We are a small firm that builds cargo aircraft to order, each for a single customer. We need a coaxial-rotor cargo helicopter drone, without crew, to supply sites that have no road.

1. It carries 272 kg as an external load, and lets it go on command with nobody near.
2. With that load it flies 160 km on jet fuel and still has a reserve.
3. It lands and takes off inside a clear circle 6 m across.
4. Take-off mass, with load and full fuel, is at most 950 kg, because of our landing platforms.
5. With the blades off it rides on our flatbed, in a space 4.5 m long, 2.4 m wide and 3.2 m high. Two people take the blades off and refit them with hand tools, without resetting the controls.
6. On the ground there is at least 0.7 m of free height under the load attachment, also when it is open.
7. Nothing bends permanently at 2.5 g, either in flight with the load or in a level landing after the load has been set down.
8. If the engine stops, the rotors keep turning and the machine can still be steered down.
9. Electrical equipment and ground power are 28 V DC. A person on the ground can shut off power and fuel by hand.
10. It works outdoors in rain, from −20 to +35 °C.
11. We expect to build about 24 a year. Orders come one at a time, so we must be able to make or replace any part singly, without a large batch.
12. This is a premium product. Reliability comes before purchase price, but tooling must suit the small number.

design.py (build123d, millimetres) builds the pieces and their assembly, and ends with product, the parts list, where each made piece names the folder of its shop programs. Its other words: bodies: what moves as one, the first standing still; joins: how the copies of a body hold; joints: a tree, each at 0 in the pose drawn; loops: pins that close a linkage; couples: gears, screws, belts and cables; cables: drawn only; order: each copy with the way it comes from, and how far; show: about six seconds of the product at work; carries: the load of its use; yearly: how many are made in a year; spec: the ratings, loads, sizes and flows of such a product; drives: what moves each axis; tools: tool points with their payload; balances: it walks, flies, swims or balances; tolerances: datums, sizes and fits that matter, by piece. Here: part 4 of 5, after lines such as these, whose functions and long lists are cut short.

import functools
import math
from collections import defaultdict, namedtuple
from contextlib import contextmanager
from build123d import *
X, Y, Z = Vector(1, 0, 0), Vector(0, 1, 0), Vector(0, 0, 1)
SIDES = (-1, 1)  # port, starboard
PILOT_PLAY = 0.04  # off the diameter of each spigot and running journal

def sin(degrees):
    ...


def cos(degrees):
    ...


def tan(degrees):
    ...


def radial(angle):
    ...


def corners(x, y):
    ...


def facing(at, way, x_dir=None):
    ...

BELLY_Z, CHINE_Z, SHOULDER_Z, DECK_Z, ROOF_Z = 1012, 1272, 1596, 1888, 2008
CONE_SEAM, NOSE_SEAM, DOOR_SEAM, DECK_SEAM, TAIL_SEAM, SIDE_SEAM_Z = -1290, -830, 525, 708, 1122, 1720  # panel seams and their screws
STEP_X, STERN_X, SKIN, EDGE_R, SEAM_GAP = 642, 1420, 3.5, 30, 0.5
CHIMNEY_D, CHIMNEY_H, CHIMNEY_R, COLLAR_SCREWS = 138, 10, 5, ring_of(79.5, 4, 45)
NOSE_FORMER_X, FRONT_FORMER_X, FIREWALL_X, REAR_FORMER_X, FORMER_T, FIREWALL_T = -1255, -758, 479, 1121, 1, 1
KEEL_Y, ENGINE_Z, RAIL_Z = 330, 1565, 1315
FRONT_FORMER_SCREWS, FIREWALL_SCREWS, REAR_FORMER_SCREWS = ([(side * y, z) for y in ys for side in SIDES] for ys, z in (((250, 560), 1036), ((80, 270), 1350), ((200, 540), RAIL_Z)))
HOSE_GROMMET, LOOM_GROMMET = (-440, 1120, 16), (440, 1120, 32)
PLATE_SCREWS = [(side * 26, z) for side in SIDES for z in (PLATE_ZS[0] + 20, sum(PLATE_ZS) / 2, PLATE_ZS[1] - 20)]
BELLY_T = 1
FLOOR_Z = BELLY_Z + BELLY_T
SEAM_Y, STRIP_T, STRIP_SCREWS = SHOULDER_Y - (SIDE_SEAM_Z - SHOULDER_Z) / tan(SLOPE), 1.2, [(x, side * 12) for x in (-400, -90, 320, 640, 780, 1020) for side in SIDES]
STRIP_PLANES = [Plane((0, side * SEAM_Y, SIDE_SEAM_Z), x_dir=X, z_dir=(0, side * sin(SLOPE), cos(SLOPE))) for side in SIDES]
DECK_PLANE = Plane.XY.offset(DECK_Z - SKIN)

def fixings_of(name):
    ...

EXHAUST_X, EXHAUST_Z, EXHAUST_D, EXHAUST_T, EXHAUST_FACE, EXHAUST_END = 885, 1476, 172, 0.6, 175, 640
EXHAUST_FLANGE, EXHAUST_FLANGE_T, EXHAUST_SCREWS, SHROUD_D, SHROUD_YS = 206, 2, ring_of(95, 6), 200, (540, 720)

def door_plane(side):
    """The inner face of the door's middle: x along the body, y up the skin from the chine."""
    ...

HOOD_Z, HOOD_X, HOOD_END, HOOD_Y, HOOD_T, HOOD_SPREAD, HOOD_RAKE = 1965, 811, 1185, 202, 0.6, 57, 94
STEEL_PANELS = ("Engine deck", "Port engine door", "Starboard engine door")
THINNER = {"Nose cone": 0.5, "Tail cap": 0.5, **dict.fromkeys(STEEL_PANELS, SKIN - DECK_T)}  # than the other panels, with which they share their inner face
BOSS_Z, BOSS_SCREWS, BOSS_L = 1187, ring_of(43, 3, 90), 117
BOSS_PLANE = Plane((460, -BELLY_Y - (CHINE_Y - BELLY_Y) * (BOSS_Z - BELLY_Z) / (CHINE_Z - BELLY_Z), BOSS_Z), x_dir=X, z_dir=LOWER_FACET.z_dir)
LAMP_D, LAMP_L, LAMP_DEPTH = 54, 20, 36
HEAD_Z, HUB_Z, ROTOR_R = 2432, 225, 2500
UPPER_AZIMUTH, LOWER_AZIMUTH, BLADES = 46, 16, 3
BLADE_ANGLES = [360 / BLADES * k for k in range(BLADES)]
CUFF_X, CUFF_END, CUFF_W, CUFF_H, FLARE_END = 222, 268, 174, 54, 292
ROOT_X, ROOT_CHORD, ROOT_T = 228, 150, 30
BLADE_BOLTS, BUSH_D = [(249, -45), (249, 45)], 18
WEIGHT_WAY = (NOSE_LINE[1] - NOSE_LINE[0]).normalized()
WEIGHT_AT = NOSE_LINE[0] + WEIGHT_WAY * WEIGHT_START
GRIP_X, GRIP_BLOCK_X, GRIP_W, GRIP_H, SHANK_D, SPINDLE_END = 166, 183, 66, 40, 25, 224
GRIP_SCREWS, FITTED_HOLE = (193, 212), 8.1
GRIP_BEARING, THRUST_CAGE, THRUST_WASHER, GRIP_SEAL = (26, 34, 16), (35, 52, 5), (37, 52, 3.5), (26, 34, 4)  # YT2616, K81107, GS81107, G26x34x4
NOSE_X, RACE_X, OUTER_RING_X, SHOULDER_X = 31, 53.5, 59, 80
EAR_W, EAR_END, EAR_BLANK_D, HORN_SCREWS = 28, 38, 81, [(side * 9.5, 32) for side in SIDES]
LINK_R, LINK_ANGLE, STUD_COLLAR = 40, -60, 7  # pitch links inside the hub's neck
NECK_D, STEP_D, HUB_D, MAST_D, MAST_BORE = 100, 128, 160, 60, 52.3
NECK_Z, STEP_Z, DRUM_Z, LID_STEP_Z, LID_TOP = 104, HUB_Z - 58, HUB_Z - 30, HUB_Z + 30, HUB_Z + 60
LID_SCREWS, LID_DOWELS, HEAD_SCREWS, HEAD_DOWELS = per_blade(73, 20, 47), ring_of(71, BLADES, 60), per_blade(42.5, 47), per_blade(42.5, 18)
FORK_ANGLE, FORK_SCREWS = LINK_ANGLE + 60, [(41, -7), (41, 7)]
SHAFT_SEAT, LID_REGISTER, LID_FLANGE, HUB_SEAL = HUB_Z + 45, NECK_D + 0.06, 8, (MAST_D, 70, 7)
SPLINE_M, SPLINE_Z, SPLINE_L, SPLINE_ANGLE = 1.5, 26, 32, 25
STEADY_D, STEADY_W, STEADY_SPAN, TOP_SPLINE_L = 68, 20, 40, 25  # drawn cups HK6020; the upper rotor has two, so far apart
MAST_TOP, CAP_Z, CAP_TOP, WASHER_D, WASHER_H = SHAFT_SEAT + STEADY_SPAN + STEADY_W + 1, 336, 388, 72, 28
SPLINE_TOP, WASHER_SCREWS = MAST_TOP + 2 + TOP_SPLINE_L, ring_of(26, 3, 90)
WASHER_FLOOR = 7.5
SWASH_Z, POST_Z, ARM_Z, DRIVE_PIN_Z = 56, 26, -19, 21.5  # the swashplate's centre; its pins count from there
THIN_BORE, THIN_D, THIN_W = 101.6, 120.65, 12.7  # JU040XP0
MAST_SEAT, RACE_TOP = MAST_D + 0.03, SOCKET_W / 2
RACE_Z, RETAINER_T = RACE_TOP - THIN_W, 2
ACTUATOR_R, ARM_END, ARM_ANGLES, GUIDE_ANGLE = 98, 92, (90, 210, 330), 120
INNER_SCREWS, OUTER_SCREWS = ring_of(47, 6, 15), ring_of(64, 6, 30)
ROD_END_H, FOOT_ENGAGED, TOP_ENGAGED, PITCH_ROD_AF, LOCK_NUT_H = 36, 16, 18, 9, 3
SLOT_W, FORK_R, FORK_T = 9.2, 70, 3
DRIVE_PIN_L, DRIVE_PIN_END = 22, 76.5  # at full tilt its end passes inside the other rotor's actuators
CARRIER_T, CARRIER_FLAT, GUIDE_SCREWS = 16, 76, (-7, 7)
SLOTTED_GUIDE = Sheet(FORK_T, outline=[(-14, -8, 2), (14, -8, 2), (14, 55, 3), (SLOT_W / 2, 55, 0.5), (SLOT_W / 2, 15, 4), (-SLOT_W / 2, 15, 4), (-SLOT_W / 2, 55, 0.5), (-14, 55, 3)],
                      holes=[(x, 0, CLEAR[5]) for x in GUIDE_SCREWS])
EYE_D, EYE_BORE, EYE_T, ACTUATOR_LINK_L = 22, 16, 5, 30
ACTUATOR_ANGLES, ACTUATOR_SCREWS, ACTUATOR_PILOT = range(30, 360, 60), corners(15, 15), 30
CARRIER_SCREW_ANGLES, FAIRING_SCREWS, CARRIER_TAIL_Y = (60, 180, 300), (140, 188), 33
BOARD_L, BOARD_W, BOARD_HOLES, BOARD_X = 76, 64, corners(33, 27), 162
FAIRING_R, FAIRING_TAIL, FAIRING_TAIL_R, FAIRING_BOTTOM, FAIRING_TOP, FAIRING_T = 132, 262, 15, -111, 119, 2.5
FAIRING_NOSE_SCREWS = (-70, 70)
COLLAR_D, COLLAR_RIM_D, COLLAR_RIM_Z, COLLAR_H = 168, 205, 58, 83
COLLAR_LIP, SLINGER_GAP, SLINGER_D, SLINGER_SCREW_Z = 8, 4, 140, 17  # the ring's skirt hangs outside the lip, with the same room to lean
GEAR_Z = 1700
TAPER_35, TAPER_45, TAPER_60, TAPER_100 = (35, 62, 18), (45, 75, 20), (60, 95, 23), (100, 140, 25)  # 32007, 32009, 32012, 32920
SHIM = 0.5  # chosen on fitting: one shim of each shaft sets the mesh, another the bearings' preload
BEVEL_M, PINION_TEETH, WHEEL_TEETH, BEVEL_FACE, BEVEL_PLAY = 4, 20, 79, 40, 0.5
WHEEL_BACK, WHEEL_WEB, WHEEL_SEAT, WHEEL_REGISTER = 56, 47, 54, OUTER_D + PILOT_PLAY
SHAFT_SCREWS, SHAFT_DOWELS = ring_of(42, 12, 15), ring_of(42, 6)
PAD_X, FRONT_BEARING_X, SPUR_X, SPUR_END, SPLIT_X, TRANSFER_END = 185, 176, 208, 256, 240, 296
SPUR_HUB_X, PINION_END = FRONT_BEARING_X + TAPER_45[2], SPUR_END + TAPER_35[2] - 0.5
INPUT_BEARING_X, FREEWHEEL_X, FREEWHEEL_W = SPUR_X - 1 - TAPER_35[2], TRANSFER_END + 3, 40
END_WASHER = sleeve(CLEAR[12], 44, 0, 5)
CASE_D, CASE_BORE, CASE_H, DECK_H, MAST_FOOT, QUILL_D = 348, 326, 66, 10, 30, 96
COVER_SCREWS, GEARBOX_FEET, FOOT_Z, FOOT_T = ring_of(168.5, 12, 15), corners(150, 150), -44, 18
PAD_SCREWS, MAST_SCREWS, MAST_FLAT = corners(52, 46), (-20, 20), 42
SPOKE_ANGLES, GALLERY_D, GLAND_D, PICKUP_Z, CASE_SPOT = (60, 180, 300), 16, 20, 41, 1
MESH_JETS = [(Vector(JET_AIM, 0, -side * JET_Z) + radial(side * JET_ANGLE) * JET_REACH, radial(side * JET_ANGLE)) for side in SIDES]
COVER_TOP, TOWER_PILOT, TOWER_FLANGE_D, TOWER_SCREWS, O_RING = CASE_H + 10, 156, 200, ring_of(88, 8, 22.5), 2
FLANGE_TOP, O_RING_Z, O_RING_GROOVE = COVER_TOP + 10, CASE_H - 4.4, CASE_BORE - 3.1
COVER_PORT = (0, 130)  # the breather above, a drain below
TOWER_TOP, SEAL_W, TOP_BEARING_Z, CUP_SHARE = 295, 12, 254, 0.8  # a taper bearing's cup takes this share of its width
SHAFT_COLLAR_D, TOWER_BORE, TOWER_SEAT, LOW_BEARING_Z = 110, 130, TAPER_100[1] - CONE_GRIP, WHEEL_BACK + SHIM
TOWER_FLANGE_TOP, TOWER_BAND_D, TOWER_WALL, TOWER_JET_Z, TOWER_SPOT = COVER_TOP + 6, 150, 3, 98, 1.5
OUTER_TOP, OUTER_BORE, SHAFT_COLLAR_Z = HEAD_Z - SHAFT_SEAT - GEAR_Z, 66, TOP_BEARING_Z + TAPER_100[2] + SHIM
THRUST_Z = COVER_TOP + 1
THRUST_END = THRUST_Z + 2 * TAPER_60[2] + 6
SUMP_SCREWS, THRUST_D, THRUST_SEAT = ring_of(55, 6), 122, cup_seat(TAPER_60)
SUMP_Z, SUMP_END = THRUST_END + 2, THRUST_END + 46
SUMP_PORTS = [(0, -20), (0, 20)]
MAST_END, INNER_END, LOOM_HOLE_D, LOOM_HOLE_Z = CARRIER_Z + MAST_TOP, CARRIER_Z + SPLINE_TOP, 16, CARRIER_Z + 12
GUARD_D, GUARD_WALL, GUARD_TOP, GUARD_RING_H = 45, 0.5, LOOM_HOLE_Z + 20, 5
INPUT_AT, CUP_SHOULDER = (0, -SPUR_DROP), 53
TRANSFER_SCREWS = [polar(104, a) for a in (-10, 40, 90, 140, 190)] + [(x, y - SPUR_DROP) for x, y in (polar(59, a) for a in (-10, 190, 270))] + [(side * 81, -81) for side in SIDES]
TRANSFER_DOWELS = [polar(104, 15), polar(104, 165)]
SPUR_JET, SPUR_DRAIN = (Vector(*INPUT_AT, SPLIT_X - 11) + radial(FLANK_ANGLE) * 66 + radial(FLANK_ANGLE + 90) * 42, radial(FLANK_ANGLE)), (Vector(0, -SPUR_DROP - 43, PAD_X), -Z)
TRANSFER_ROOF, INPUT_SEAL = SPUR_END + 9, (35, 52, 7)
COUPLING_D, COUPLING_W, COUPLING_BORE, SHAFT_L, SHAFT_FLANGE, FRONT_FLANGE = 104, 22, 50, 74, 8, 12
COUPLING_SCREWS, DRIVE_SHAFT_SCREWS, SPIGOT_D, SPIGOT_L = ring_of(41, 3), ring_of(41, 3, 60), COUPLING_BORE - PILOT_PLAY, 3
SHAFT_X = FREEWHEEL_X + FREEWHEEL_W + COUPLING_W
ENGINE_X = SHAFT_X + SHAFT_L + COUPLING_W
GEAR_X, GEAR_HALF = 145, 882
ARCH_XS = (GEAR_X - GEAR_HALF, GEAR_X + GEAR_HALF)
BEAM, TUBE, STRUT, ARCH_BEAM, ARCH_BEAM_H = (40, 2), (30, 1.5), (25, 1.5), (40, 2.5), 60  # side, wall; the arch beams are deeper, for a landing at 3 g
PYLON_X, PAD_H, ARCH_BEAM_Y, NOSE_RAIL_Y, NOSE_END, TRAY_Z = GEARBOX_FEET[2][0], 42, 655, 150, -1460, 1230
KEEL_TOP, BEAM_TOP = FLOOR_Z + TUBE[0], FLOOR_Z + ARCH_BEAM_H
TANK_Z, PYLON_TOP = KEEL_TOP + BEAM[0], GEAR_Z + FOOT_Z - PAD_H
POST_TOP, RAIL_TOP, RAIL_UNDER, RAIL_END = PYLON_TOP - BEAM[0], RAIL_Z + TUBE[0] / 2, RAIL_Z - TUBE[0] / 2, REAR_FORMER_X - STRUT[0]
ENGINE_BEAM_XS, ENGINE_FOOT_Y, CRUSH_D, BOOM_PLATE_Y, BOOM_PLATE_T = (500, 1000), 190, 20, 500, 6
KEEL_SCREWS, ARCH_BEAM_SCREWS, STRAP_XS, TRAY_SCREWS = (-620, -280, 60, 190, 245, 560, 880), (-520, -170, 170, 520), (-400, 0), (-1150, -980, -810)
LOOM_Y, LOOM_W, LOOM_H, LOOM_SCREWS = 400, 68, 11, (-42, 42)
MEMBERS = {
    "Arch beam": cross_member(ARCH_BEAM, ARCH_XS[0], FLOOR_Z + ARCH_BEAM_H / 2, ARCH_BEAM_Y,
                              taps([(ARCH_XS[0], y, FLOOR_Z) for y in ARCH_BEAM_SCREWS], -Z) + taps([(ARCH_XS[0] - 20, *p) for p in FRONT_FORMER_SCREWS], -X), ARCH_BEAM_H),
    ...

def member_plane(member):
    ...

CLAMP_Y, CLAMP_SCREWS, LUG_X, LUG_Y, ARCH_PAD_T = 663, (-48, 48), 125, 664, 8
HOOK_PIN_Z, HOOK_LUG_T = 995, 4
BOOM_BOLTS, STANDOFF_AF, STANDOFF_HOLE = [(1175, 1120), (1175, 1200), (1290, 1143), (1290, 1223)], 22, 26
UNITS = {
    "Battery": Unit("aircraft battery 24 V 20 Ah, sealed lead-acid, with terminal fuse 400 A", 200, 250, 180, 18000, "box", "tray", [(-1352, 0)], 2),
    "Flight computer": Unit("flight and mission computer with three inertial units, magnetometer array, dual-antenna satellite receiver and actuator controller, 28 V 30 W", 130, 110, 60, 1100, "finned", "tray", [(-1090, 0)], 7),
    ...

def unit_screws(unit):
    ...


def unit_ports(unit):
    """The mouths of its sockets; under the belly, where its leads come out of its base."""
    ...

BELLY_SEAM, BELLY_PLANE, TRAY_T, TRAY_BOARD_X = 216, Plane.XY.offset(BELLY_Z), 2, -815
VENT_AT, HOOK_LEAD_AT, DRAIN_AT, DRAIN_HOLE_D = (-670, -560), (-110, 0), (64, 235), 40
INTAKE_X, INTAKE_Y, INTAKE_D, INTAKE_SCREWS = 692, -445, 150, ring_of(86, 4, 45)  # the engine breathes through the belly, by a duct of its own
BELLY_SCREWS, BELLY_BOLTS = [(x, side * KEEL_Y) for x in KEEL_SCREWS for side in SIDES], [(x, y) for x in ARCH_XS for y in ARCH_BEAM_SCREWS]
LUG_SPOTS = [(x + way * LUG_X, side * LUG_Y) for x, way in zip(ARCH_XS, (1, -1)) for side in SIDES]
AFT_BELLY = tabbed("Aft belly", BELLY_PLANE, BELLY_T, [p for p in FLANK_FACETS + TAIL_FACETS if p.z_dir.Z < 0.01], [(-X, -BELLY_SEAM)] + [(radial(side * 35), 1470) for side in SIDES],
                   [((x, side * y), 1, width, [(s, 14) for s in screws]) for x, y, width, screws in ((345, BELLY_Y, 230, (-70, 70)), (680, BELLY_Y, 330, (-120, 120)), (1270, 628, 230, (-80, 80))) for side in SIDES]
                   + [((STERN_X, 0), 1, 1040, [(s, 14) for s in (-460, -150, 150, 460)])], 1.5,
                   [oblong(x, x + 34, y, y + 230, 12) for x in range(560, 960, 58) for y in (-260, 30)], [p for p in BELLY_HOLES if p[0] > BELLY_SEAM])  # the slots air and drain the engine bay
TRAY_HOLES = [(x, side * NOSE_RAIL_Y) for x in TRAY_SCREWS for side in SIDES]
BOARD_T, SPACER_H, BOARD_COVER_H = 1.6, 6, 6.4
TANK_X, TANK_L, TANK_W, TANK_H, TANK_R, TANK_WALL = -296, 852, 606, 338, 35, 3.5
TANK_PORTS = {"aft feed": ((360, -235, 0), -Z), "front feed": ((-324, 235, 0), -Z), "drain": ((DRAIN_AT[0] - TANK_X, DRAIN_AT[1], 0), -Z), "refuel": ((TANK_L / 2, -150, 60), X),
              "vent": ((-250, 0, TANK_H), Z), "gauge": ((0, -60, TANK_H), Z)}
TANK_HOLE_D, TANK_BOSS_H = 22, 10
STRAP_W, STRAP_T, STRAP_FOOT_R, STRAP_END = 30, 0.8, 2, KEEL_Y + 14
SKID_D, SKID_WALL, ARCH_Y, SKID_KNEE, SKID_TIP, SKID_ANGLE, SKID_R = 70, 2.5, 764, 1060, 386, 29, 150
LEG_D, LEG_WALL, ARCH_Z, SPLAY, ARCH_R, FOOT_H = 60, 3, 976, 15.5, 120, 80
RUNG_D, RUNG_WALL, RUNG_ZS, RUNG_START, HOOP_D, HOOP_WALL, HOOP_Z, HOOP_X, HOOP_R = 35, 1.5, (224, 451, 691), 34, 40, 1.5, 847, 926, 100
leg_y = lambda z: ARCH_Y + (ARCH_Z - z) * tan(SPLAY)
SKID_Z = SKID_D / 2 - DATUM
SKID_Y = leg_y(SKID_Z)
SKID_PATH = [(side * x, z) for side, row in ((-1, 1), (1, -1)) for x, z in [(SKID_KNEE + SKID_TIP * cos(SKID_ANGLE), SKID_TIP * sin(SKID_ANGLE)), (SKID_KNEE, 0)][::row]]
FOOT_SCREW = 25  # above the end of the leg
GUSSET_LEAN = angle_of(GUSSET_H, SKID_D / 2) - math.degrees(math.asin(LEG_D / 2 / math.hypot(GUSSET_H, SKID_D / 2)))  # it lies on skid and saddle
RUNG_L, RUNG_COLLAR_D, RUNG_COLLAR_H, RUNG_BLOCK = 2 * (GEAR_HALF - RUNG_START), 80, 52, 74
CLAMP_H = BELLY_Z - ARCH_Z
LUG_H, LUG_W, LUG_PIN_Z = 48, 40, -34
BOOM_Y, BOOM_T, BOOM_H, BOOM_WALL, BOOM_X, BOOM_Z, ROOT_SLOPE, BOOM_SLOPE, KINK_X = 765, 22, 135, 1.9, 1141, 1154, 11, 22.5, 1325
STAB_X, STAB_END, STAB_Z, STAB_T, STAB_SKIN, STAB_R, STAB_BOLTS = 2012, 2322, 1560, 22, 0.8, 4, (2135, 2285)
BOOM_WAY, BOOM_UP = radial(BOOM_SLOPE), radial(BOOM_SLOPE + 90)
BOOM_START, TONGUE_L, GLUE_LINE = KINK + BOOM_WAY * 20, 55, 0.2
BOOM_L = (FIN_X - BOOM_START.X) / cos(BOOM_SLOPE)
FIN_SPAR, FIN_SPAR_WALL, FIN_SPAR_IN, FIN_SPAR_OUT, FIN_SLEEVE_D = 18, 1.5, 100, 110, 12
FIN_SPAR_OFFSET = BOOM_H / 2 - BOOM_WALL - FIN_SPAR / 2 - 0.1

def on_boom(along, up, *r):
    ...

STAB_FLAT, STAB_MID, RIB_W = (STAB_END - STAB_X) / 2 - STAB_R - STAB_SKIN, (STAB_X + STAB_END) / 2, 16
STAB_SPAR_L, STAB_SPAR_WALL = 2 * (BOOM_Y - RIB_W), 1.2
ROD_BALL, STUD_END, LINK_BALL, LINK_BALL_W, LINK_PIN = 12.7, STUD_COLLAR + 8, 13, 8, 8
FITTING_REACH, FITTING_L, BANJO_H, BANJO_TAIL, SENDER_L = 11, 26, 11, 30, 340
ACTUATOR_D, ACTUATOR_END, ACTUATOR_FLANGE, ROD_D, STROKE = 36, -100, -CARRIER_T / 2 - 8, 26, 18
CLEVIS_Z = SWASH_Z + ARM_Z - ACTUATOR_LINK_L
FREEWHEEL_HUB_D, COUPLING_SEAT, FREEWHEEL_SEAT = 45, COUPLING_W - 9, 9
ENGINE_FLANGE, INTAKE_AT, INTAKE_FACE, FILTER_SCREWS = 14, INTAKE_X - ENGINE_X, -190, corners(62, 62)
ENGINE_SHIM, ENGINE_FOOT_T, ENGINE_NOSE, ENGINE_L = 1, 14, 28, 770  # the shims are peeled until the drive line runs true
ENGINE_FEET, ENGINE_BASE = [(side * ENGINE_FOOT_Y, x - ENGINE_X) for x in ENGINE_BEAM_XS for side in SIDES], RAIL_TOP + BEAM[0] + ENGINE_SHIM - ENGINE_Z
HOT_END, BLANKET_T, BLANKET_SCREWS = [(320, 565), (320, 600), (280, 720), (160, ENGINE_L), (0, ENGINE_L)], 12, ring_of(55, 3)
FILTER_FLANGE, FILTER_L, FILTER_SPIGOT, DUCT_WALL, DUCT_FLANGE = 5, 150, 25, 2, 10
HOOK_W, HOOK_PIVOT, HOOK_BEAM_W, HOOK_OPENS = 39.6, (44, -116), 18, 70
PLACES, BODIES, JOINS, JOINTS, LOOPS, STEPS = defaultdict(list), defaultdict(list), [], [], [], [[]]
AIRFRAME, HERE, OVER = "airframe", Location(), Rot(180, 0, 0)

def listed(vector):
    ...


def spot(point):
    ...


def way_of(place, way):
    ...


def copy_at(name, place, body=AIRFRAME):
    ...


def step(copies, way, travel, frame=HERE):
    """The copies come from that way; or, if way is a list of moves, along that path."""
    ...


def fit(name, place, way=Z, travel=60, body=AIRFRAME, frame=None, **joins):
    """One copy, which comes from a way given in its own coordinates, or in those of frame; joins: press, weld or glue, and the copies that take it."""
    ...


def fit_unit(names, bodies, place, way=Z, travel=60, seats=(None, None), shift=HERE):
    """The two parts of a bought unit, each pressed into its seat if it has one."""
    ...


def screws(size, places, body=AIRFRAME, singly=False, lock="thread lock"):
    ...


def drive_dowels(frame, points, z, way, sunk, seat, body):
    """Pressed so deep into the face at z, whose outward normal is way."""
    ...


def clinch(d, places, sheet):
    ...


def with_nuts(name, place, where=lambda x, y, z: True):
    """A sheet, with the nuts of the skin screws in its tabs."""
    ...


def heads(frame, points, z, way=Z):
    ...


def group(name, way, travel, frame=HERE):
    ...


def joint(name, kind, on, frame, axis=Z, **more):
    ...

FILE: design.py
def loop(first, second, frame, axis, **more):
    LOOPS.append({"between": [first, second], "at": spot(frame.position), "axis": listed(way_of(frame, axis)), **more})


SHEET_SCREW_SIZE, HALF_TURN = "TAPPING 4.2x13", Rot(0, 0, 180)
BOTH_KEELS = [HERE, Pos(0, -2 * KEEL_Y, 0)]
BOTH_PYLONS, BOTH_NOSE_RAILS = [HERE, Pos(-2 * PYLON_X, 0, 0)], [HERE, Pos(0, -2 * NOSE_RAIL_Y, 0)]
ABOUT_GEAR = Pos(GEAR_X, 0, 0) * HALF_TURN * Pos(-GEAR_X, 0, 0)
# The frame as it goes into the welding jig: each member, its copies, and the way it comes from
WELDING = [("Arch beam", [HERE], Z), ("Keel", BOTH_KEELS, Z), ("Arch beam", [ABOUT_GEAR], -X), ("Floor beam", BOTH_PYLONS, Z), ("Tank beam", [HERE, Pos(205, 0, 0)], Z), ("Hook beam", [HERE], Z),
           ("Tank stop", [HERE, Pos(0, -2 * MEMBERS["Tank stop"].a[1], 0)], Z), ("Pylon post", [a * b for a in BOTH_KEELS for b in BOTH_PYLONS], Z), ("Pylon beam", BOTH_PYLONS, Z), ("Outrigger", [a * b for a in (HERE, HALF_TURN) for b in BOTH_PYLONS], Y + Z),
           ("Pylon tie", BOTH_KEELS, Y), ("Pylon brace", BOTH_KEELS[:1], Y), ("Pylon brace", BOTH_KEELS[1:], -Y),
           ("Front diagonal", BOTH_KEELS, Y), ("Lower diagonal", BOTH_KEELS, Z), ("Rear diagonal", BOTH_KEELS, Z), ("Rear post", BOTH_KEELS, Z), ("Engine rail", BOTH_KEELS, Z + X),
           ("Upper diagonal", BOTH_KEELS, Z + X), ("Engine beam", [HERE, Pos(ENGINE_BEAM_XS[1] - ENGINE_BEAM_XS[0], 0, 0)], Z), ("Former beam", [HERE], X),
           ("Nose post", BOTH_NOSE_RAILS, Z), ("Nose strut", BOTH_NOSE_RAILS, -X), ("Nose rail", BOTH_NOSE_RAILS, Z)]
TUBES = {}  # each welded tube's centre line and size


def tubes_at(shape, reach):
    return [name for name, (line, size) in TUBES.items() if line.distance_to(shape) < size / 2 + reach + 1]


def weld_frame():
    for name, shifts, way in WELDING:
        member = MEMBERS[name]
        for shift in shifts:
            line = shift * Edge.make_line(member.a, member.b)
            TUBES[fit(name, shift * Location(member_plane(member)), way, 120, frame=shift, weld=tubes_at(line, member.section[0] / 2))] = (line, member.section[0])
    for at in GEARBOX_FEET:
        fit("Gearbox pad", Pos(*at, PYLON_TOP), weld=tubes_at(Vector(*at, PYLON_TOP), 0))
    for at in [(x, side * ENGINE_FOOT_Y) for x in ENGINE_BEAM_XS for side in SIDES]:
        fit("Crush tube", Pos(*at, RAIL_TOP), weld=tubes_at(Vector(*at, RAIL_TOP + BEAM[0] / 2), 0))
    for end_turn, beam in ((HERE, "Arch beam-1"), (ABOUT_GEAR, "Arch beam-2")):
        for hand in (HERE, Pos(0, 0, ARCH_PAD_T) * OVER):
            fit("Arch pad", end_turn * Pos(ARCH_XS[0], 0, FLOOR_Z) * hand, Y, weld=[beam])
    for side in SIDES:
        fit("Hook lug", facing((0, side * BEAM[0] / 2, 0), Y * side, X * -side), weld=["Hook beam-1"])
    plates = [fit("Boom plate", Location(Plane.XZ.offset(y)), Y * side, 200, frame=HERE, weld=["Arch beam-2", "Former beam-1"]) for side, y in ((-1, BOOM_PLATE_Y - BOOM_PLATE_T), (1, -BOOM_PLATE_Y))]
    fit("Boom tie", Location(member_plane(MEMBERS["Boom tie"])), X, 200, frame=HERE, weld=plates)
    screws("ISO4762 M10x30", [facing((x, side * (BOOM_PLATE_Y - BOOM_PLATE_T), z), Y * -side) for side in SIDES for x, z in BOOM_BOLTS])  # they stand out as studs for the booms


def mount_units(hosts, z, t, x0=-2000, x1=2000):
    for name, unit in UNITS.items():
        for x, y in unit.spots:
            if unit.host in hosts and x0 < x < x1:
                place = Pos(x, y, z) * OVER if unit.host == "under" else Pos(x, y, z + t)
                fit(name, place, travel=30)
                screws("ISO4762 M5x10", heads(place, unit_screws(unit), -t, -Z))


def mount_board(place, rain=False):
    step([copy_at("Board spacer", place * Pos(*p)) for p in BOARD_HOLES], Z, 20, place)
    fit("Junction board", place * Pos(0, 0, SPACER_H), travel=20)
    if rain:
        fit("Board cover", place * Pos(0, 0, SPACER_H + BOARD_T), travel=20)
    screws("ISO4762 M3x20" if rain else "ISO4762 M3x12", heads(place, BOARD_HOLES, SPACER_H + BOARD_T + BOARD_COVER_H * rain))


def close_belly():
    for name, x0, x1 in (("Fore belly", -2000, BELLY_SEAM), ("Aft belly", BELLY_SEAM, 2000)):
        with group(name.lower(), -Z, 300):
            sheet = with_nuts(name, Location(BELLY_PLANE))
            for at in (VENT_AT, HOOK_LEAD_AT):
                if x0 < at[0] < x1:
                    fit("Belly grommet", Pos(*at, BELLY_Z), travel=10, snap=[sheet])
            mount_units(("floor", "under"), BELLY_Z, BELLY_T, x0, x1)
    screws(SHEET_SCREW_SIZE, heads(HERE, BELLY_SCREWS, BELLY_Z, -Z))
    screws("ISO7380 M4x8", heads(HERE, BELLY_BOLTS, BELLY_Z, -Z))


def leg_frame(x, side, z):
    """On a leg's axis: z up the leg, y inward."""
    return facing((x, side * leg_y(z), z), (0, -side * sin(SPLAY), cos(SPLAY)), X * -side)


def build_landing_gear():
    clamps = [facing((x, side * CLAMP_Y, ARCH_Z), -Y, X) for x in ARCH_XS for side in SIDES]
    for place in clamps:
        fit("Clamp liner", place, -Y, glue=[fit("Arch clamp", place, -Y)])
    with group("landing gear", -Z, 300):
        arches = [fit("Leg arch", Location(Plane.YZ.offset(ARCH_XS[0])))]
        hoops = [fit("Hoop half", Pos(GEAR_X, 0, HOOP_Z) * HALF_TURN, -X, 200, weld=arches)]
        hoops.append(fit("Hoop half", Pos(GEAR_X, 0, HOOP_Z), X, 200, weld=hoops))
        arches.append(fit("Leg arch", Location(Plane.YZ.offset(ARCH_XS[1])), Z, 200, weld=hoops[1:]))
        for side, hand in zip(SIDES, ("port", "starboard")):
            for z in reversed(RUNG_ZS):
                front, rear = (leg_frame(x, side, z) for x in ARCH_XS)
                collars = [place * (Rot(0, 180, 0) if (way_of(place, X).X > 0) != forward else HERE) for place, forward in ((front, True), (rear, False))]
                with group(f"{hand} rung at {z}", -Z, 800, front):
                    rung = fit("Rung", collars[0] * facing((RUNG_START, 0, 0), X))
                    for place in collars:
                        fit("Rung collar", place, -X, glue=[rung])
                screws("ISO4026 M8x10", [place * facing((0, RUNG_COLLAR_D / 2, 0), Y) for place in collars])
            feet = [leg_frame(x, side, SKID_Z) for x in ARCH_XS]
            with group(f"{hand} skid", -Z, 200, feet[0]):
                lying = facing((GEAR_X, side * SKID_Y, SKID_Z), -Y, X)
                skid = fit("Skid", lying)
                for foot in feet:
                    saddle = fit("Foot saddle", foot, weld=[skid])
                    outward = Vector(0, -cos(GUSSET_LEAN), sin(GUSSET_LEAN))
                    fit("Gusset", foot * facing(outward * SKID_D / 2, outward, X), weld=[skid, saddle])
                for tip, knee in (SKID_PATH[:2], SKID_PATH[:1:-1]):
                    fit("Skid cap", lying * facing(tip, Vector(tip) - Vector(knee)), weld=[skid])
            screws("ISO7380 M8x12", [foot * facing((0, LEG_D / 2, FOOT_H + FOOT_SCREW), Y) for foot in feet])
    for place in clamps:
        fit("Arch clamp", place * OVER, Y, 40, glue=[fit("Clamp liner", place * OVER, Y, 40)])
    screws("ISO4762 M10x100", [place * facing((x, CLAMP_H + BELLY_T + ARCH_PAD_T, 0), Y) for place in clamps for x in CLAMP_SCREWS])
    step([copy_at("Clamp nut", place * facing((x, -CLAMP_H, 0), -Y)) for place in clamps for x in CLAMP_SCREWS], -Z, 21)
    for at in LUG_SPOTS:
        place = facing((*at, BELLY_Z), -Y, X)
        with group(f"tie-down {len(PLACES['Tie-down lug']) + 1}", -Z, 60):
            fit("Lug pin", place * Pos(0, LUG_PIN_Z, -LUG_W / 2), press=[fit("Tie-down lug", place)])
    screws("ISO4762 M10x25", heads(HERE, LUG_SPOTS, FLOOR_Z + ARCH_PAD_T))


HOOK, TANK = facing((0, 0, HOOK_PIN_Z), -Y, X), Pos(TANK_X, 0, TANK_Z)
TANK_FITTINGS = {"aft feed": "Banjo", "front feed": "Banjo", "drain": "Drain valve", "refuel": "Hose fitting", "vent": "Hose fitting", "gauge": "Level sender"}
TANK_MOUTHS = {name: TANK * facing(at, way, Y) * Pos(0, 0, TANK_BOSS_H) for name, (at, way) in TANK_PORTS.items()}


def fit_equipment():
    fit_unit(("Cargo hook", "Hook beam bar"), (AIRFRAME, joint("hook", "hinge", AIRFRAME, HOOK * Pos(*HOOK_PIVOT), range=[0, HOOK_OPENS])), HOOK, -Y, 100)
    screws("ISO4017 M12x70", heads(HOOK, [(0, 0)], BEAM[0] / 2 + HOOK_LUG_T))
    fit("Hook nut", HOOK * facing((0, 0, -BEAM[0] / 2 - HOOK_LUG_T), -Z), travel=23)
    clamps = [Pos(*at, TANK_Z) for at in corners(PYLON_X, LOOM_Y)]
    step([copy_at("Loom clamp", place) for place in clamps], Z, 20)
    screws(SHEET_SCREW_SIZE, [screw for place in clamps for screw in heads(place, [(0, y) for y in LOOM_SCREWS], 1)])
    with group("fuel cell", [Z * (TRAY_Z + 1 - TANK_Z), X * -1600], 0):
        tank = fit("Fuel cell", TANK)
        for name, mouth in TANK_MOUTHS.items():
            fit("Tank boss", mouth * Pos(0, 0, -TANK_BOSS_H), travel=10, weld=[tank])
            fit(TANK_FITTINGS[name], mouth, travel=SENDER_L + 5 if name == "gauge" else 15)
    for x in STRAP_XS:
        fit("Tank strap", Pos(x, 0, KEEL_TOP), travel=700)
    screws(SHEET_SCREW_SIZE, heads(HERE, [(x, side * KEEL_Y) for x in STRAP_XS for side in SIDES], KEEL_TOP + STRAP_T), singly=True)
    with group("front former", [Z * 7.5, X * -800], 0):
        with_nuts("Front former", Location(Plane.YZ.offset(FRONT_FORMER_X)))
    screws("ISO7380 M4x8", heads(Location(Plane.YZ), FRONT_FORMER_SCREWS, FRONT_FORMER_X, -Z))
    with group("avionics", [Z * 10, X * -700], 0):
        clinch(3, heads(Pos(TRAY_BOARD_X, 0, 0), BOARD_HOLES, TRAY_Z, -Z), fit("Avionics tray", Pos(0, 0, TRAY_Z)))
        mount_units(("tray",), TRAY_Z, TRAY_T)
        mount_board(Pos(TRAY_BOARD_X, 0, TRAY_Z + TRAY_T))
    screws(SHEET_SCREW_SIZE, heads(HERE, TRAY_HOLES, TRAY_Z + TRAY_T))


GEARBOX, HEAD = Pos(0, 0, GEAR_Z), Pos(0, 0, HEAD_Z)
PINION_LINE = GEARBOX * facing((0, 0, 0), X, Y)
INPUT_LINE = PINION_LINE * Pos(*INPUT_AT)
LOWER, UPPER = joint("lower rotor", "hinge", AIRFRAME, GEARBOX), joint("upper rotor", "hinge", AIRFRAME, HEAD, -Z)
PINION, INPUT = joint("bevel pinion", "hinge", AIRFRAME, PINION_LINE, -Z), joint("engine shaft", "hinge", AIRFRAME, INPUT_LINE)


def cup(code, place, housing):
    """Taper bearings come apart: each cup is pressed into its bare housing and each cone onto its shaft, so that no press works through the rollers."""
    fit(f"Cup {code}", place, -Z, press=[housing])


def cone(code, place, shaft, turning, way, travel=60):
    fit(f"Cone {code}", place, way, travel, turning, press=[shaft])


def steady(place, body, seat, way=Z):
    fit_unit(("Steady bearing cup", "Steady bearing needles"), (body, body), place, way, 70, (seat, None))


def covered(frame, housing, flange_top):
    """A gear cover with its O-ring, and the bearing housing that it carries."""
    fit("Gear cover", frame)
    fit("O-ring", frame * Pos(0, 0, O_RING_Z), -Z, 10)
    made = fit(housing, frame)
    screws(f"ISO4762 M8x{flange_top - CASE_H}", heads(frame, TOWER_SCREWS, flange_top))
    return made


def wheel_on(frame, shaft, body):
    drive_dowels(frame, SHAFT_DOWELS, WHEEL_SEAT, -Z, 13, shaft, body)
    fit("Bevel wheel", frame, -Z, body=body)
    screws("ISO4762 M8x20", heads(frame, SHAFT_SCREWS, WHEEL_WEB, -Z), body)


def lock_shaft(frame):
    fit("Shaft washer", frame, body=UPPER)
    screws("ISO4762 M20x40", heads(frame, [(0, 0)], WASHER_FLOOR), UPPER)


def couple(frame):
    fit("Disc coupling", frame, body=INPUT)
    screws("ISO4762 M8x25", heads(frame, COUPLING_SCREWS, COUPLING_SEAT), INPUT)


EXHAUST = facing((EXHAUST_X, 0, EXHAUST_Z), Y, X)
DRIVE_LINE = INPUT_LINE * Rot(0, 0, 90)  # a tooth of the input pinion points at the spur wheel
FITTINGS = {"Speed pickup": [GEARBOX * facing((0, CASE_D / 2 - CASE_SPOT, side * PICKUP_Z), Y) for side in SIDES],
            "Chip detector": heads(GEARBOX * OVER, SUMP_PORTS[:1], SUMP_END),
            "Breather": heads(GEARBOX, [COVER_PORT], COVER_TOP),
            "Loom gland": [GEARBOX * facing((CASE_SPOT - CASE_D / 2, 0, 0), -X)],
            "Oil jet": [GEARBOX * facing((TOWER_SPOT - TOWER_BAND_D / 2, 0, TOWER_JET_Z), -X), *(GEARBOX * facing(*jet) for jet in MESH_JETS), PINION_LINE * facing(*SPUR_JET)],
            "Hose fitting": heads(GEARBOX * OVER, [COVER_PORT], COVER_TOP) + heads(GEARBOX * OVER, SUMP_PORTS[1:], SUMP_END)}
TRANSFER_DRAIN = PINION_LINE * facing(*SPUR_DRAIN)

def build_gearbox():
    below, pinion_frame = GEARBOX * OVER, PINION_LINE * Rot(0, 0, 180 / PINION_TEETH)
    # Of the turns that bring a gap of the lower wheel to the pinion, the one that lies within the play of the spline
    turn = min((360 * k / WHEEL_TEETH for k in range(WHEEL_TEETH)), key=lambda a: abs(math.remainder(a - UPPER_AZIMUTH, 360 / SPLINE_Z)))
    carrier_frame = GEARBOX * Rot(0, 0, turn) * OVER
    fit("Gear case", GEARBOX)
    mast = fit("Fixed mast", GEARBOX, travel=100)
    with group("loom guard", -Z, GUARD_TOP + MAST_FOOT + 10):
        guard = fit("Loom guard", GEARBOX)
        for z, way in ((-MAST_FOOT, -Z), (GUARD_TOP - GUARD_RING_H, Z)):
            fit("Guard ring", GEARBOX * Pos(0, 0, z), way, 10, glue=[guard, mast])
    screws("ISO4762 M8x16", [GEARBOX * facing((MAST_FLAT, 0, z), X) for z in MAST_SCREWS])
    with group("mast tower", Z, MAST_END):
        top, low = GEARBOX * Pos(0, 0, SHAFT_COLLAR_Z - SHIM) * OVER, GEARBOX * Pos(0, 0, LOW_BEARING_Z)
        tower = covered(GEARBOX, "Mast tower", TOWER_FLANGE_TOP)
        for place in (top, low):
            cup("32920", place, tower)
        with group("outer shaft", Z, 260):
            shaft = fit("Outer shaft", GEARBOX, body=LOWER)
            steady(GEARBOX * Pos(0, 0, OUTER_TOP - STEADY_W), LOWER, shaft)
            fit("Shim 100", GEARBOX * Pos(0, 0, SHAFT_COLLAR_Z - SHIM), -Z, 240, LOWER)
            cone("32920", top, shaft, LOWER, Z, 240)
        cone("32920", low, shaft, LOWER, -Z)
        fit("Mast seal", GEARBOX * Pos(0, 0, TOWER_TOP) * OVER, -Z, 200, press=[tower])
        fit("Shim 100", GEARBOX * Pos(0, 0, WHEEL_BACK), -Z, body=LOWER)
        wheel_on(GEARBOX, shaft, LOWER)
    with group("thrust bearings", -Z, 80):
        inner, outer = below * Pos(0, 0, THRUST_Z), below * Pos(0, 0, THRUST_END - SHIM) * OVER
        housing = covered(below, "Thrust housing", FLANGE_TOP)
        for place in (inner, outer):
            cup("32012", place, housing)
        with group("wheel carrier", -Z, 80, below):
            carrier = fit("Wheel carrier", carrier_frame, body=UPPER)
            fit("Shim 60", below * Pos(0, 0, THRUST_Z - SHIM), body=UPPER)
            cone("32012", inner, carrier, UPPER, Z)
        cone("32012", outer, carrier, UPPER, -Z)
        wheel_on(carrier_frame, carrier, UPPER)
    for frame in (GEARBOX, below):
        screws("ISO4762 M6x20", heads(frame, COVER_SCREWS, COVER_TOP))
    fit("Inner shaft", GEARBOX * Rot(0, 0, UPPER_AZIMUTH), Z, MAST_END + THRUST_END + 10, UPPER)
    fit("Shim 60", below * Pos(0, 0, THRUST_END - SHIM), body=UPPER)
    lock_shaft(carrier_frame * Pos(0, 0, THRUST_END))
    screws("ISO7380 M5x40", heads(carrier_frame, WASHER_SCREWS, THRUST_END + WASHER_H), UPPER)
    fit("Sump", below)
    screws("ISO4762 M5x16", heads(below, SUMP_SCREWS, SUMP_Z + 7))
    front, input_front = PINION_LINE * Pos(0, 0, SPUR_HUB_X) * OVER, INPUT_LINE * Pos(0, 0, SPUR_X - 1) * OVER
    rear, input_rear = (line * Pos(0, 0, SPUR_END) for line in (PINION_LINE, INPUT_LINE))
    with group("bevel pinion", X, 120):
        case = fit("Transfer case", PINION_LINE)
        for at in TRANSFER_DOWELS:
            fit("Dowel", PINION_LINE * Pos(*at, SPLIT_X - 10), press=[case])
        fit("Shim 60", PINION_LINE * Pos(0, 0, FRONT_BEARING_X - SHIM))
        cup("32007", input_front, case)
        cup("32009", front, case)
        pinion = fit("Bevel pinion", pinion_frame, -Z, 120, PINION)
        cone("32009", front, pinion, PINION, -Z, 110)
    screws("ISO4762 M8x25", heads(PINION_LINE, PAD_SCREWS, SPUR_X - 3 - 8))
    fit("Spur wheel", pinion_frame, Z, 90, PINION)
    with group("input pinion", X, 70):
        driver = fit("Input pinion", DRIVE_LINE, body=INPUT)
        cone("32007", input_front, driver, INPUT, Z)
        cone("32007", input_rear, driver, INPUT, Z, 90)
    cone("32007", rear, pinion, PINION, Z)  # drawn home by a stud in the pinion's thread
    fit("End washer", rear * Pos(0, 0, TAPER_35[2]), body=PINION)
    screws("ISO4017 M12x25", heads(rear, [(0, 0)], TAPER_35[2] + END_WASHER[2][1]), PINION)
    with group("transfer cover", X, 110):
        cover = fit("Transfer cover", PINION_LINE)
        for place in (input_rear, rear):
            fit("Shim 50", place * Pos(0, 0, TAPER_35[2]), -Z)
            cup("32007", place, cover)
    screws("ISO4762 M6x35", heads(PINION_LINE, TRANSFER_SCREWS, TRANSFER_ROOF))
    fit("Input seal", INPUT_LINE * Pos(0, 0, TRANSFER_END) * OVER, -Z, press=[cover])
    for name, places in FITTINGS.items():
        for place in places:
            fit(name, place, travel=16)


def fit_firewall():
    wall = Location(Plane.YZ.offset(FIREWALL_X))
    with group("firewall", Z, 1000):
        firewall = with_nuts("Firewall", wall)
        for name, (y, z, _) in (("Hose grommet", HOSE_GROMMET), ("Grommet", LOOM_GROMMET)):
            fit(name, wall * Pos(y, z), travel=10, snap=[firewall])
        fit("Firewall seal", HERE, -X, glue=[firewall])
        fit("Engine seal", wall * Pos(0, ENGINE_Z, FIREWALL_T), glue=[firewall])
    screws(SHEET_SCREW_SIZE, heads(wall, FIREWALL_SCREWS, 0, -Z))
    for side in SIDES:
        plate = wall * Pos(side * KEEL_Y, 0, FIREWALL_T)
        fit("Firewall plate", plate, X * side, 80)
        screws(SHEET_SCREW_SIZE, heads(plate, PLATE_SCREWS, FIREWALL_T))


def fit_engine():
    """The drive line is built on the engine, and slides onto the input pinion's spline with it."""
    engine, shaft, freewheel = INPUT_LINE * Pos(0, 0, ENGINE_X), DRIVE_LINE * Pos(0, 0, SHAFT_X), DRIVE_LINE * Pos(0, 0, FREEWHEEL_X)
    feet = [(x, side * ENGINE_FOOT_Y) for x in ENGINE_BEAM_XS for side in SIDES]
    step([copy_at("Engine shim", place) for place in heads(HERE, feet, RAIL_TOP + BEAM[0])], Z, 20)
    with group("engine", X, 900):
        fit_unit(("Engine", "Engine output"), (AIRFRAME, INPUT), engine, shift=Rot(0, 0, 90))
        couple(DRIVE_LINE * Pos(0, 0, ENGINE_X) * OVER)
        fit("Drive shaft", shaft, -Z, body=INPUT)
        screws("ISO4762 M8x20", heads(shaft, DRIVE_SHAFT_SCREWS, SHAFT_L - SHAFT_FLANGE, -Z), INPUT)
        couple(shaft * OVER)
        fit_unit(("Freewheel", "Freewheel hub"), (INPUT, INPUT), freewheel, -Z)
        screws("ISO4762 M8x50", heads(freewheel, DRIVE_SHAFT_SCREWS, FREEWHEEL_SEAT, -Z), INPUT)
        intake = engine * facing((INTAKE_FACE, 0, INTAKE_AT), -X, Y)
        air_filter = fit("Air filter", intake)
        screws("ISO4762 M6x16", heads(intake, FILTER_SCREWS, FILTER_FLANGE))
        fit("Heat blanket", engine, travel=220)
        screws("ISO4762 M6x20", heads(engine, BLANKET_SCREWS, ENGINE_L + BLANKET_T), lock="anti-seize")
    screws("ISO4762 M10x40", heads(HERE, feet, ENGINE_Z + ENGINE_BASE + ENGINE_FOOT_T))
    with group("tailpipe", Y, 300):
        fit("Exhaust flange", EXHAUST * Pos(0, 0, EXHAUST_FACE), -Z, weld=[fit("Exhaust duct", EXHAUST)])
    screws("ISO4762 M6x10", heads(EXHAUST, EXHAUST_SCREWS, EXHAUST_FACE + EXHAUST_FLANGE_T), lock="anti-seize")
    fit("Intake duct", Pos(INTAKE_X, INTAKE_Y, FLOOR_Z), [Y * -30, Z * 40, Y * -300], clamp=[air_filter])
    screws("ISO4762 M5x10", heads(Pos(INTAKE_X, INTAKE_Y, 0), INTAKE_SCREWS, BELLY_Z, -Z))
    former = Location(Plane.YZ.offset(REAR_FORMER_X))
    with group("rear former", [Z * 19, X * 500], 0):
        with_nuts("Rear former", former)
    screws(SHEET_SCREW_SIZE, heads(former, REAR_FORMER_SCREWS, FORMER_T))


def skin_screws(name, where=lambda x, y, z: True):
    """Liquid thread lock would craze the panels."""
    size, lock = ("ISO7380 M4x6", "thread lock") if name in STEEL_PANELS else ("ISO7380 M4x8", "nylon patch")
    screws(size, [facing(f.at - f.way * THINNER.get(name, 0), f.way) for f in fixings_of(name) if where(*f.at)], lock=lock)


def on_strip(x, y, z):
    return abs(z - SIDE_SEAM_Z) < 15 and x > -450


def close_roof():
    with group("top cowl", Z, 1000):
        fit("Top cowl", HERE)
        fit("Roof collar", Pos(0, 0, ROOF_Z))
        screws("ISO7380 M4x10", heads(HERE, COLLAR_SCREWS, ROOF_Z - SKIN, -Z), lock="nylon patch")
        for side, plane in zip(SIDES, STRIP_PLANES):
            with group(f"seam strip {len(PLACES['Seam strip']) + 1}", -plane.z_dir, 60):
                with_nuts("Seam strip", Location(plane.offset(-SKIN - STRIP_T)), lambda x, y, z: y * side > 0)
        skin_screws("Top cowl", on_strip)
    skin_screws("Top cowl", lambda *at: not on_strip(*at))


# As drawn a blade has 6 deg at three quarters of its radius. The slide gives 10 deg each way, for collective and yaw, and the tilt 8 deg of cyclic; 18 deg together.
BLADE_PITCH, SWASH_TRAVEL, SWASH_TILT, BALL_SWING, ROD_END_SWING = 18, 6, 7, 15, 18
Rotor = namedtuple("Rotor", "name body head hub")
ROTORS = [Rotor("lower", LOWER, HEAD * OVER, HEAD * OVER * Rot(0, 0, -LOWER_AZIMUTH)), Rotor("upper", UPPER, HEAD, HEAD * Rot(0, 0, UPPER_AZIMUTH))]


def blade_frames(rotor):
    return [(f"{rotor.name} blade {k + 1}", rotor.hub * Rot(0, 0, angle) * Pos(0, 0, HUB_Z)) for k, angle in enumerate(BLADE_ANGLES)]


def link_ends(frame):
    top = frame * Rot(0, 0, LINK_ANGLE) * Pos(LINK_R, 0, 0)
    return top, top * Pos(0, 0, SWASH_Z + POST_Z - HUB_Z)


def build_spindle(rotor, body, frame):
    """With its bearings, horn and pitch rod; gives its seal. Hub and lid shut the bearings in, and their screws nip the rings."""
    along, (top, foot) = frame * facing((0, 0, 0), X, Z), link_ends(frame)
    fit("Spindle", along, body=body)
    fit("Radius ring", along * Pos(0, 0, RACE_X), Z, 180, body)
    fit_unit(("Thrust bearing cage", "Thrust bearing seat"), (body, rotor.body), along * Pos(0, 0, RACE_X), Z, 180, shift=Pos(0, 0, THRUST_CAGE[2]))
    for x, way, travel in ((NOSE_X, -Z, 20), (OUTER_RING_X, Z, 180)):
        fit_unit(("Grip bearing ring", "Grip bearing needles"), (rotor.body, rotor.body), along * Pos(0, 0, x), way, travel)
    seal = fit("Grip seal", along * Pos(0, 0, OUTER_RING_X + GRIP_BEARING[2]), travel=160, body=rotor.body)
    fit("Pitch horn", frame, -X, 20, body)
    screws("ISO7380 M5x12", heads(along, HORN_SCREWS, RACE_X), body)
    link = joint(body + " link", "ball", body, top, range=[-ROD_END_SWING, ROD_END_SWING])
    fit_unit(("Left rod end", "Horn stud"), (link, body), top, -X, 12)
    fit("Pitch rod", foot * Pos(0, 0, ROD_END_H - FOOT_ENGAGED), -Z, 25, link)
    return seal


def build_hub(rotor, shaft):
    """The lid on its shaft, the spindles laid in it, the hub over them, and the swashplate."""
    drive_dowels(rotor.hub, HEAD_DOWELS, SHAFT_SEAT, -Z, 10, shaft, rotor.body)
    with group(f"{rotor.name} lid", -Z, 700, rotor.hub):
        lid = fit("Hub lid", rotor.hub, body=rotor.body)
        fit("Hub seal", rotor.hub * Pos(0, 0, SHAFT_SEAT - HUB_SEAL[2]), body=rotor.body, press=[lid])
        drive_dowels(rotor.hub, LID_DOWELS, HUB_Z, -Z, 10.5, lid, rotor.body)
    screws("ISO4762 M10x25", heads(rotor.hub, HEAD_SCREWS, SHAFT_SEAT - LID_FLANGE, -Z), rotor.body)
    seals = []
    for body, frame in blade_frames(rotor):
        joint(body, "hinge", rotor.body, frame, X, range=[-BLADE_PITCH, BLADE_PITCH])
        with group(body + " spindle", [Z * -60, radial(-30) * 150], 0, frame):
            seals.append(build_spindle(rotor, body, frame))
    hub = fit("Hub", rotor.hub, -Z, 700, rotor.body, clamp=seals)
    screws("ISO4762 M6x40", heads(rotor.hub, LID_SCREWS, DRUM_Z + 6.5, -Z), rotor.body)
    fork = rotor.hub * Rot(0, 0, FORK_ANGLE) * Pos(0, 0, NECK_Z - FORK_T)
    fit("Drive fork", fork, -Z, body=rotor.body)
    screws("ISO7380 M4x10", heads(fork, FORK_SCREWS, 0, -Z), rotor.body)
    still_frame, turning_frame = rotor.head * Pos(0, 0, SWASH_Z), rotor.hub * Pos(0, 0, SWASH_Z)
    slider = joint(f"{rotor.name} collective", "slide", AIRFRAME, still_frame, range=[-SWASH_TRAVEL, SWASH_TRAVEL])
    still = joint(f"{rotor.name} cyclic", "ball", slider, still_frame, range=[-SWASH_TILT, SWASH_TILT])
    turning = f"{rotor.name} swashplate"

    def guided(name, ring, slot, pin):
        """A roller on a pin of the ring runs in an upright slot."""
        roller = joint(f"{rotor.name} {name} roller", "slide", ring, pin, X, range=[-4, 4])
        fit("Guide roller", pin * facing((0, 0, 0), X), travel=20, body=roller)
        loop(slot, roller, pin, X, type="slot", along=listed(Z))

    with group(f"{rotor.name} swashplate", -Z, 500, rotor.head):
        race = fit_unit(("Swash bearing outer ring", "Swash bearing inner ring"), (turning, still), still_frame * Pos(0, 0, RACE_Z))
        fit("Inner retainer", still_frame * Pos(0, 0, RACE_TOP), body=still)
        ring = fit("Turning ring", turning_frame, body=turning, press=race[:1])
        fit("Outer retainer", turning_frame * Pos(0, 0, RACE_Z - RETAINER_T), -Z, body=turning)
        screws("ISO7380 M4x10", heads(turning_frame, OUTER_SCREWS, RACE_Z - RETAINER_T, -Z), turning)
        drive_pin = turning_frame * Rot(0, 0, FORK_ANGLE) * Pos(0, 0, DRIVE_PIN_Z)
        fit("Drive pin", drive_pin * facing((DRIVE_PIN_END - DRIVE_PIN_L, 0, 0), X), body=turning, press=[ring])
        guided("drive", turning, rotor.body, drive_pin * Pos(FORK_R + FORK_T / 2, 0, 0))
        with group(f"{rotor.name} still ring", -Z, 60, rotor.head):
            ring = fit("Still ring", still_frame, body=still, press=race[1:])
            fit_unit(("Swash socket", "Swash ball"), (still, slider), still_frame, seats=(ring, None))
            guide_pin = still_frame * Rot(0, 0, GUIDE_ANGLE) * Pos(0, 0, ARM_Z)
            fit("Guide pin", guide_pin * facing((43, 0, 0), X), body=still, press=[ring])
            guided("guide", still, AIRFRAME, guide_pin * Pos(CARRIER_FLAT + FORK_T / 2, 0, 0))
        screws("ISO7380 M4x8", heads(still_frame, INNER_SCREWS, RACE_TOP + RETAINER_T), still)
        for body, frame in blade_frames(rotor):
            foot = link_ends(frame)[1]
            fit_unit(("Rod end", "Ball stud"), (body + " link", turning), foot * OVER, -X, 12)
            fit("Lock nut", foot * Pos(0, 0, ROD_END_H - FOOT_ENGAGED - LOCK_NUT_H), travel=25, body=body + " link")
    for side in SIDES:  # the four-point bearing holds like two bearings, where its lines of contact meet its axis
        loop(still, turning, still_frame * Pos(0, 0, RACE_TOP - THIN_W / 2 + side * (THIN_BORE + THIN_D) / 4 * tan(30)), Z)
    for k, (body, frame) in enumerate(blade_frames(rotor)):
        link, foot = body + " link", link_ends(frame)[1]
        if k:
            loop(link, turning, foot, X, type="ball")
        else:
            joint(turning, "ball", link, foot, range=[-ROD_END_SWING, ROD_END_SWING])


def actuator_frames(rotor):
    return [(f"{rotor.name} actuator {k + 1}", rotor.head * Rot(0, 0, angle) * Pos(ACTUATOR_R, 0, 0)) for k, angle in enumerate(ARM_ANGLES)]


ACTUATOR_DRIVES, OVERTRAVEL = [], 2  # the controller keeps each rod so far off its end stops


def build_carrier():
    fit("Actuator carrier", HEAD)
    for rotor in ROTORS:
        for rod, frame in actuator_frames(rotor):
            joint(rod, "slide", AIRFRAME, frame, range=[OVERTRAVEL - STROKE, STROKE - OVERTRAVEL])
            low, high = (frame * facing((0, 0, z), X, Z) for z in (CLEVIS_Z, CLEVIS_Z + ACTUATOR_LINK_L))
            link = joint(rod + " link", "ball", rod, low, X, range=[-BALL_SWING, BALL_SWING])
            loop(link, f"{rotor.name} cyclic", high, Z, type="ball")
            with group(rod, -Z, 80, frame):
                parts = fit_unit(("Actuator", "Actuator rod"), (AIRFRAME, rod), frame)
                with group(link, Z, 40, frame):
                    plate = fit("Actuator link", low * Pos(ACTUATOR_LINK_L / 2, 0, -EYE_T / 2), body=link)
                    for eye, body in ((low, rod), (high, f"{rotor.name} cyclic")):
                        fit_unit(("Link bearing ring", "Link bearing ball"), (link, body), eye, travel=10, seats=(plate, None))
                fit("Clevis pin", low * Pos(0, 0, -12), travel=30, body=rod, press=parts[1:])
            screws("ISO4762 M4x22", heads(frame, ACTUATOR_SCREWS, CARRIER_T / 2))
            ACTUATOR_DRIVES.append({"joint": rod, "by": parts, "rated": 2300, "peak": 3000, "speed": 75, "brake": True})
        guide = rotor.head * Rot(0, 0, GUIDE_ANGLE) * facing((CARRIER_FLAT, 0, 0), X, Y)
        fit("Slotted guide", guide)
        screws("ISO4762 M5x12", heads(guide, [(x, 0) for x in GUIDE_SCREWS], SLOTTED_GUIDE.t))
    mount_board(HEAD * Pos(BOARD_X, 0, CARRIER_T / 2), rain=True)


def link_actuators(rotor):
    for _, frame in actuator_frames(rotor):
        eye = frame * facing((0, 0, SWASH_Z + ARM_Z), X, Z)
        fit("Link spacer", eye * Pos(0, 0, ARM_END - ACTUATOR_R), Y, 15, f"{rotor.name} cyclic")
        fit("Link spacer", eye * Pos(0, 0, LINK_BALL_W / 2), Z, 15, f"{rotor.name} cyclic")
        screws("ISO7380 M8x25", heads(eye, [(0, 0)], ACTUATOR_R - ARM_END), f"{rotor.name} cyclic")


def build_rotor_head():
    lower, upper = ROTORS
    slinger = Pos(0, 0, ROOF_Z + COLLAR_H + SLINGER_GAP)
    fit("Slinger ring", slinger, travel=700, body=LOWER)
    screws("ISO4026 M8x10", [slinger * facing(radial(angle) * ((NECK_D - PILOT_PLAY) / 2 + 10) + Z * SLINGER_SCREW_Z, radial(angle)) for angle in BLADE_ANGLES], LOWER)
    build_hub(lower, "Outer shaft-1")
    with group("actuators", Z, 500):
        build_carrier()
    screws("ISO4762 M8x50", [HEAD * facing(radial(angle) * CARRIER_FLAT, radial(angle)) for angle in CARRIER_SCREW_ANGLES])
    link_actuators(lower)
    with group("upper head", Z, 400):
        neck = fit("Drive neck", upper.hub, body=UPPER)
        for z in (STEADY_SPAN, 0):
            steady(upper.hub * Pos(0, 0, SHAFT_SEAT + z), UPPER, neck, -Z)
        build_hub(upper, neck)
    link_actuators(upper)
    lock_shaft(upper.hub * Pos(0, 0, SPLINE_TOP))
    fit("Mast cap", upper.hub * Pos(0, 0, CAP_TOP) * Rot(0, 180, 0), -Z, body=UPPER)
    screws("ISO7380 M5x40", heads(upper.hub, WASHER_SCREWS, CAP_TOP), UPPER)
    for side, name in zip(SIDES, ("Port fairing", "Starboard fairing")):
        fit(name, HEAD, Y * side, 150)
        screws("ISO4762 M4x12", [HEAD * facing((x, side * (CARRIER_TAIL_Y + 4), 0), Y * side) for x in FAIRING_SCREWS])
    screws(SHEET_SCREW_SIZE, [HEAD * facing((9 - FAIRING_R, -3, z), -Y) for z in FAIRING_NOSE_SCREWS])


def build_tail():
    fit("Tail cap", HERE, X, 400)
    skin_screws("Tail cap")
    for side, hand in zip(SIDES, ("Port", "Starboard")):
        bolts = lambda y: [facing((x, side * y, z), Y * side) for x, z in BOOM_BOLTS]
        step([copy_at("Boom standoff", place) for place in bolts(BOOM_PLATE_Y)], Y * side, 220)
        fit(f"{hand} boom mount", HERE, Y * side, 250)
        middle = Location(Plane.XZ.offset(-side * (BOOM_Y + BOOM_T / 2)))
        with group(f"{hand.lower()} boom", Y * side, 100):
            root = fit(f"{hand} boom root", HERE)
            boom = fit("Tail boom", middle * facing(BOOM_START, BOOM_WAY, BOOM_UP), glue=[root])
            spars = [fit("Fin spar", middle * facing(on_boom(BOOM_L - FIN_SPAR_IN, way * FIN_SPAR_OFFSET), BOOM_WAY, BOOM_UP), travel=140, glue=[boom]) for way in SIDES]
            fin = fit("Fin", middle, BOOM_WAY, 160, glue=spars)
            for x in STAB_BOLTS:
                fit("Fin sleeve", middle * Pos(x, STAB_Z, -BOOM_T / 2), travel=30, glue=[fin])
        screws("ISO10642 M10x40", bolts(BOOM_Y + BOOM_T))
    with group("stabilizer", Z, 200):
        skin = Pos(0, 0, -STAB_T / 2 - STAB_SKIN)
        middle = Pos(STAB_MID, 0, STAB_Z)
        lower = fit("Stabilizer skin", middle * skin)
        inside = [fit("Stabilizer spar", middle * facing((x, STAB_SPAR_L / 2, 0), -Y, X), Y, glue=[lower]) for x in (-100, 60)]
        inside += [fit("Stabilizer rib", middle * facing((0, y, 0), -Y, X), Y, glue=[lower]) for y in (BOOM_Y, RIB_W - BOOM_Y)]
        fit("Stabilizer skin", middle * OVER * skin, -Z, glue=inside)
    screws("ISO7380 M6x35", [facing((x, side * (BOOM_Y + BOOM_T), STAB_Z), Y * side) for side in SIDES for x in STAB_BOLTS])


def close_skin():
    with group("engine deck", Z, 200):
        deck = fit("Engine deck", Location(DECK_PLANE))
        fit("Exhaust hood", Pos(0, 0, HOOD_Z - HOOD_T), travel=100, weld=[deck])
    fit("Port engine door", Location(door_plane(-1)), -Y, 300, frame=HERE)
    with group("starboard door", Y, 300):
        fit("Exhaust shroud", EXHAUST, travel=200, weld=[fit("Starboard engine door", Location(door_plane(1)))])
    for name in STEEL_PANELS:
        skin_screws(name)
    on_former = lambda x, y, z: x < NOSE_FORMER_X
    with group("nose", -X, 700):
        fit("Nose panel", HERE)
        with group("nose former", X, 500):
            with_nuts("Nose former", Location(Plane.YZ.offset(NOSE_FORMER_X)))
        skin_screws("Nose panel", on_former)
    skin_screws("Nose panel", lambda *at: not on_former(*at))
    fit("Nose cone", HERE, -X, 200)
    skin_screws("Nose cone")
    for side, name in zip(SIDES, ("Port side panel", "Starboard side panel")):
        at, way = (Vector(v.X, -side * v.Y, v.Z) for v in (BOSS_PLANE.origin, BOSS_PLANE.z_dir))
        boss = facing(at, way, X * -side)
        with group(name.lower(), Y * side, 300):
            fit("Lamp boss", boss)
            fit("Position lamp", boss * Pos(0, 0, BOSS_L - LAMP_DEPTH))
            fit("Lamp nut", boss * Pos(0, 0, BOSS_L - LAMP_DEPTH - 3) * OVER)
            fit(name, HERE, -way)
            screws(SHEET_SCREW_SIZE, heads(boss, BOSS_SCREWS, -SKIN, -Z))
        skin_screws(name)


def fit_blades():
    for rotor in ROTORS:
        for body, frame in blade_frames(rotor):
            upright = frame * OVER if rotor.body == LOWER else frame
            fit("Grip", upright, X, body=body)
            screws("ISO10642 M8x60", [upright * facing((x, GRIP_W / 2, 0), Y) for x in GRIP_SCREWS], body)
            with group(body, X, 80, upright):
                shells = [fit(f"{rotor.name.capitalize()} blade bottom", upright, body=body)]
                at, way = (Vector(v.X, -v.Y, v.Z) if rotor.body == LOWER else v for v in (WEIGHT_AT, WEIGHT_WAY))
                weight = fit("Nose weight", upright * facing(at, way), body=body, frame=upright, glue=shells)
                shells.append(fit(f"{rotor.name.capitalize()} blade top", upright, body=body, glue=[*shells, weight]))
                for at in BLADE_BOLTS:
                    fit("Blade bush", upright * Pos(*at, -ROOT_T / 2), body=body, glue=shells)
            screws("ISO10642 M12x55", heads(upright, BLADE_BOLTS, CUFF_H / 2), body)


weld_frame()
close_belly()
build_landing_gear()
fit_equipment()
with group("gearbox", Z, 300):
    build_gearbox()
screws("ISO4762 M12x40", heads(GEARBOX, GEARBOX_FEET, FOOT_Z + FOOT_T))
fit("Hose fitting", TRANSFER_DRAIN, [Z * 84, X * 800])
fit_firewall()
fit_engine()
close_roof()
build_rotor_head()
build_tail()
close_skin()
fit_blades()

# ---------------------------------------------------------------- Cables and hoses
# Rails
#   28 V main bus: starter-generator (150 A) and battery (24 V 20 Ah, fused at its terminal) into the power unit, each by two 25 mm2 cables; ground power, 40 A, by a twin 6 mm2 cable from the service panel.
#   28 V avionics, 16 A: power unit to the junction board on the tray, whose 10 A outlets feed flight computer, health unit, air data unit and radio altimeter, each with the CAN pair; two are spare.
#   28 V actuators, 46 A at most: power unit to the junction board in the mast fairing, by two 4 mm2 PTFE aircraft wires, taped with the CAN pair to the loom guard before it goes into the fixed mast.
#   28 V utilities, 30 A: power unit to the health unit's relays.
#   28 V radios, 1.1 A: through the flight computer, in their serial cables.
# Loads
#   Six swashplate actuators, 7.7 A each at most: driver, brake and position sensors inside; one outlet each of the board in the fairing.
#   Engine: its fuel control on CAN and 28 V from the health unit; the starter on the generator's cable.
#   Fuel pumps, fuel valve, oil pump, scavenge pump, cooler fan, lamps and hook: a relay each of the health unit. Pitot heater: the air data unit.
#   Speed pickups, chip detector, oil pressure and temperature, fuel level and the hook's load cell: inputs of the health unit.
#   Stop button: opens the power unit's main contactor, which cuts actuators and starter, and lets the fuel valve fall shut.
CABLES = []
FREE_PORTS = {name: [[Vector(x + u, y + v, {"tray": TRAY_Z + TRAY_T, "floor": FLOOR_Z, "under": BELLY_Z}[unit.host] + h) for u, v, h in unit_ports(unit)] for x, y in unit.spots] for name, unit in UNITS.items()}
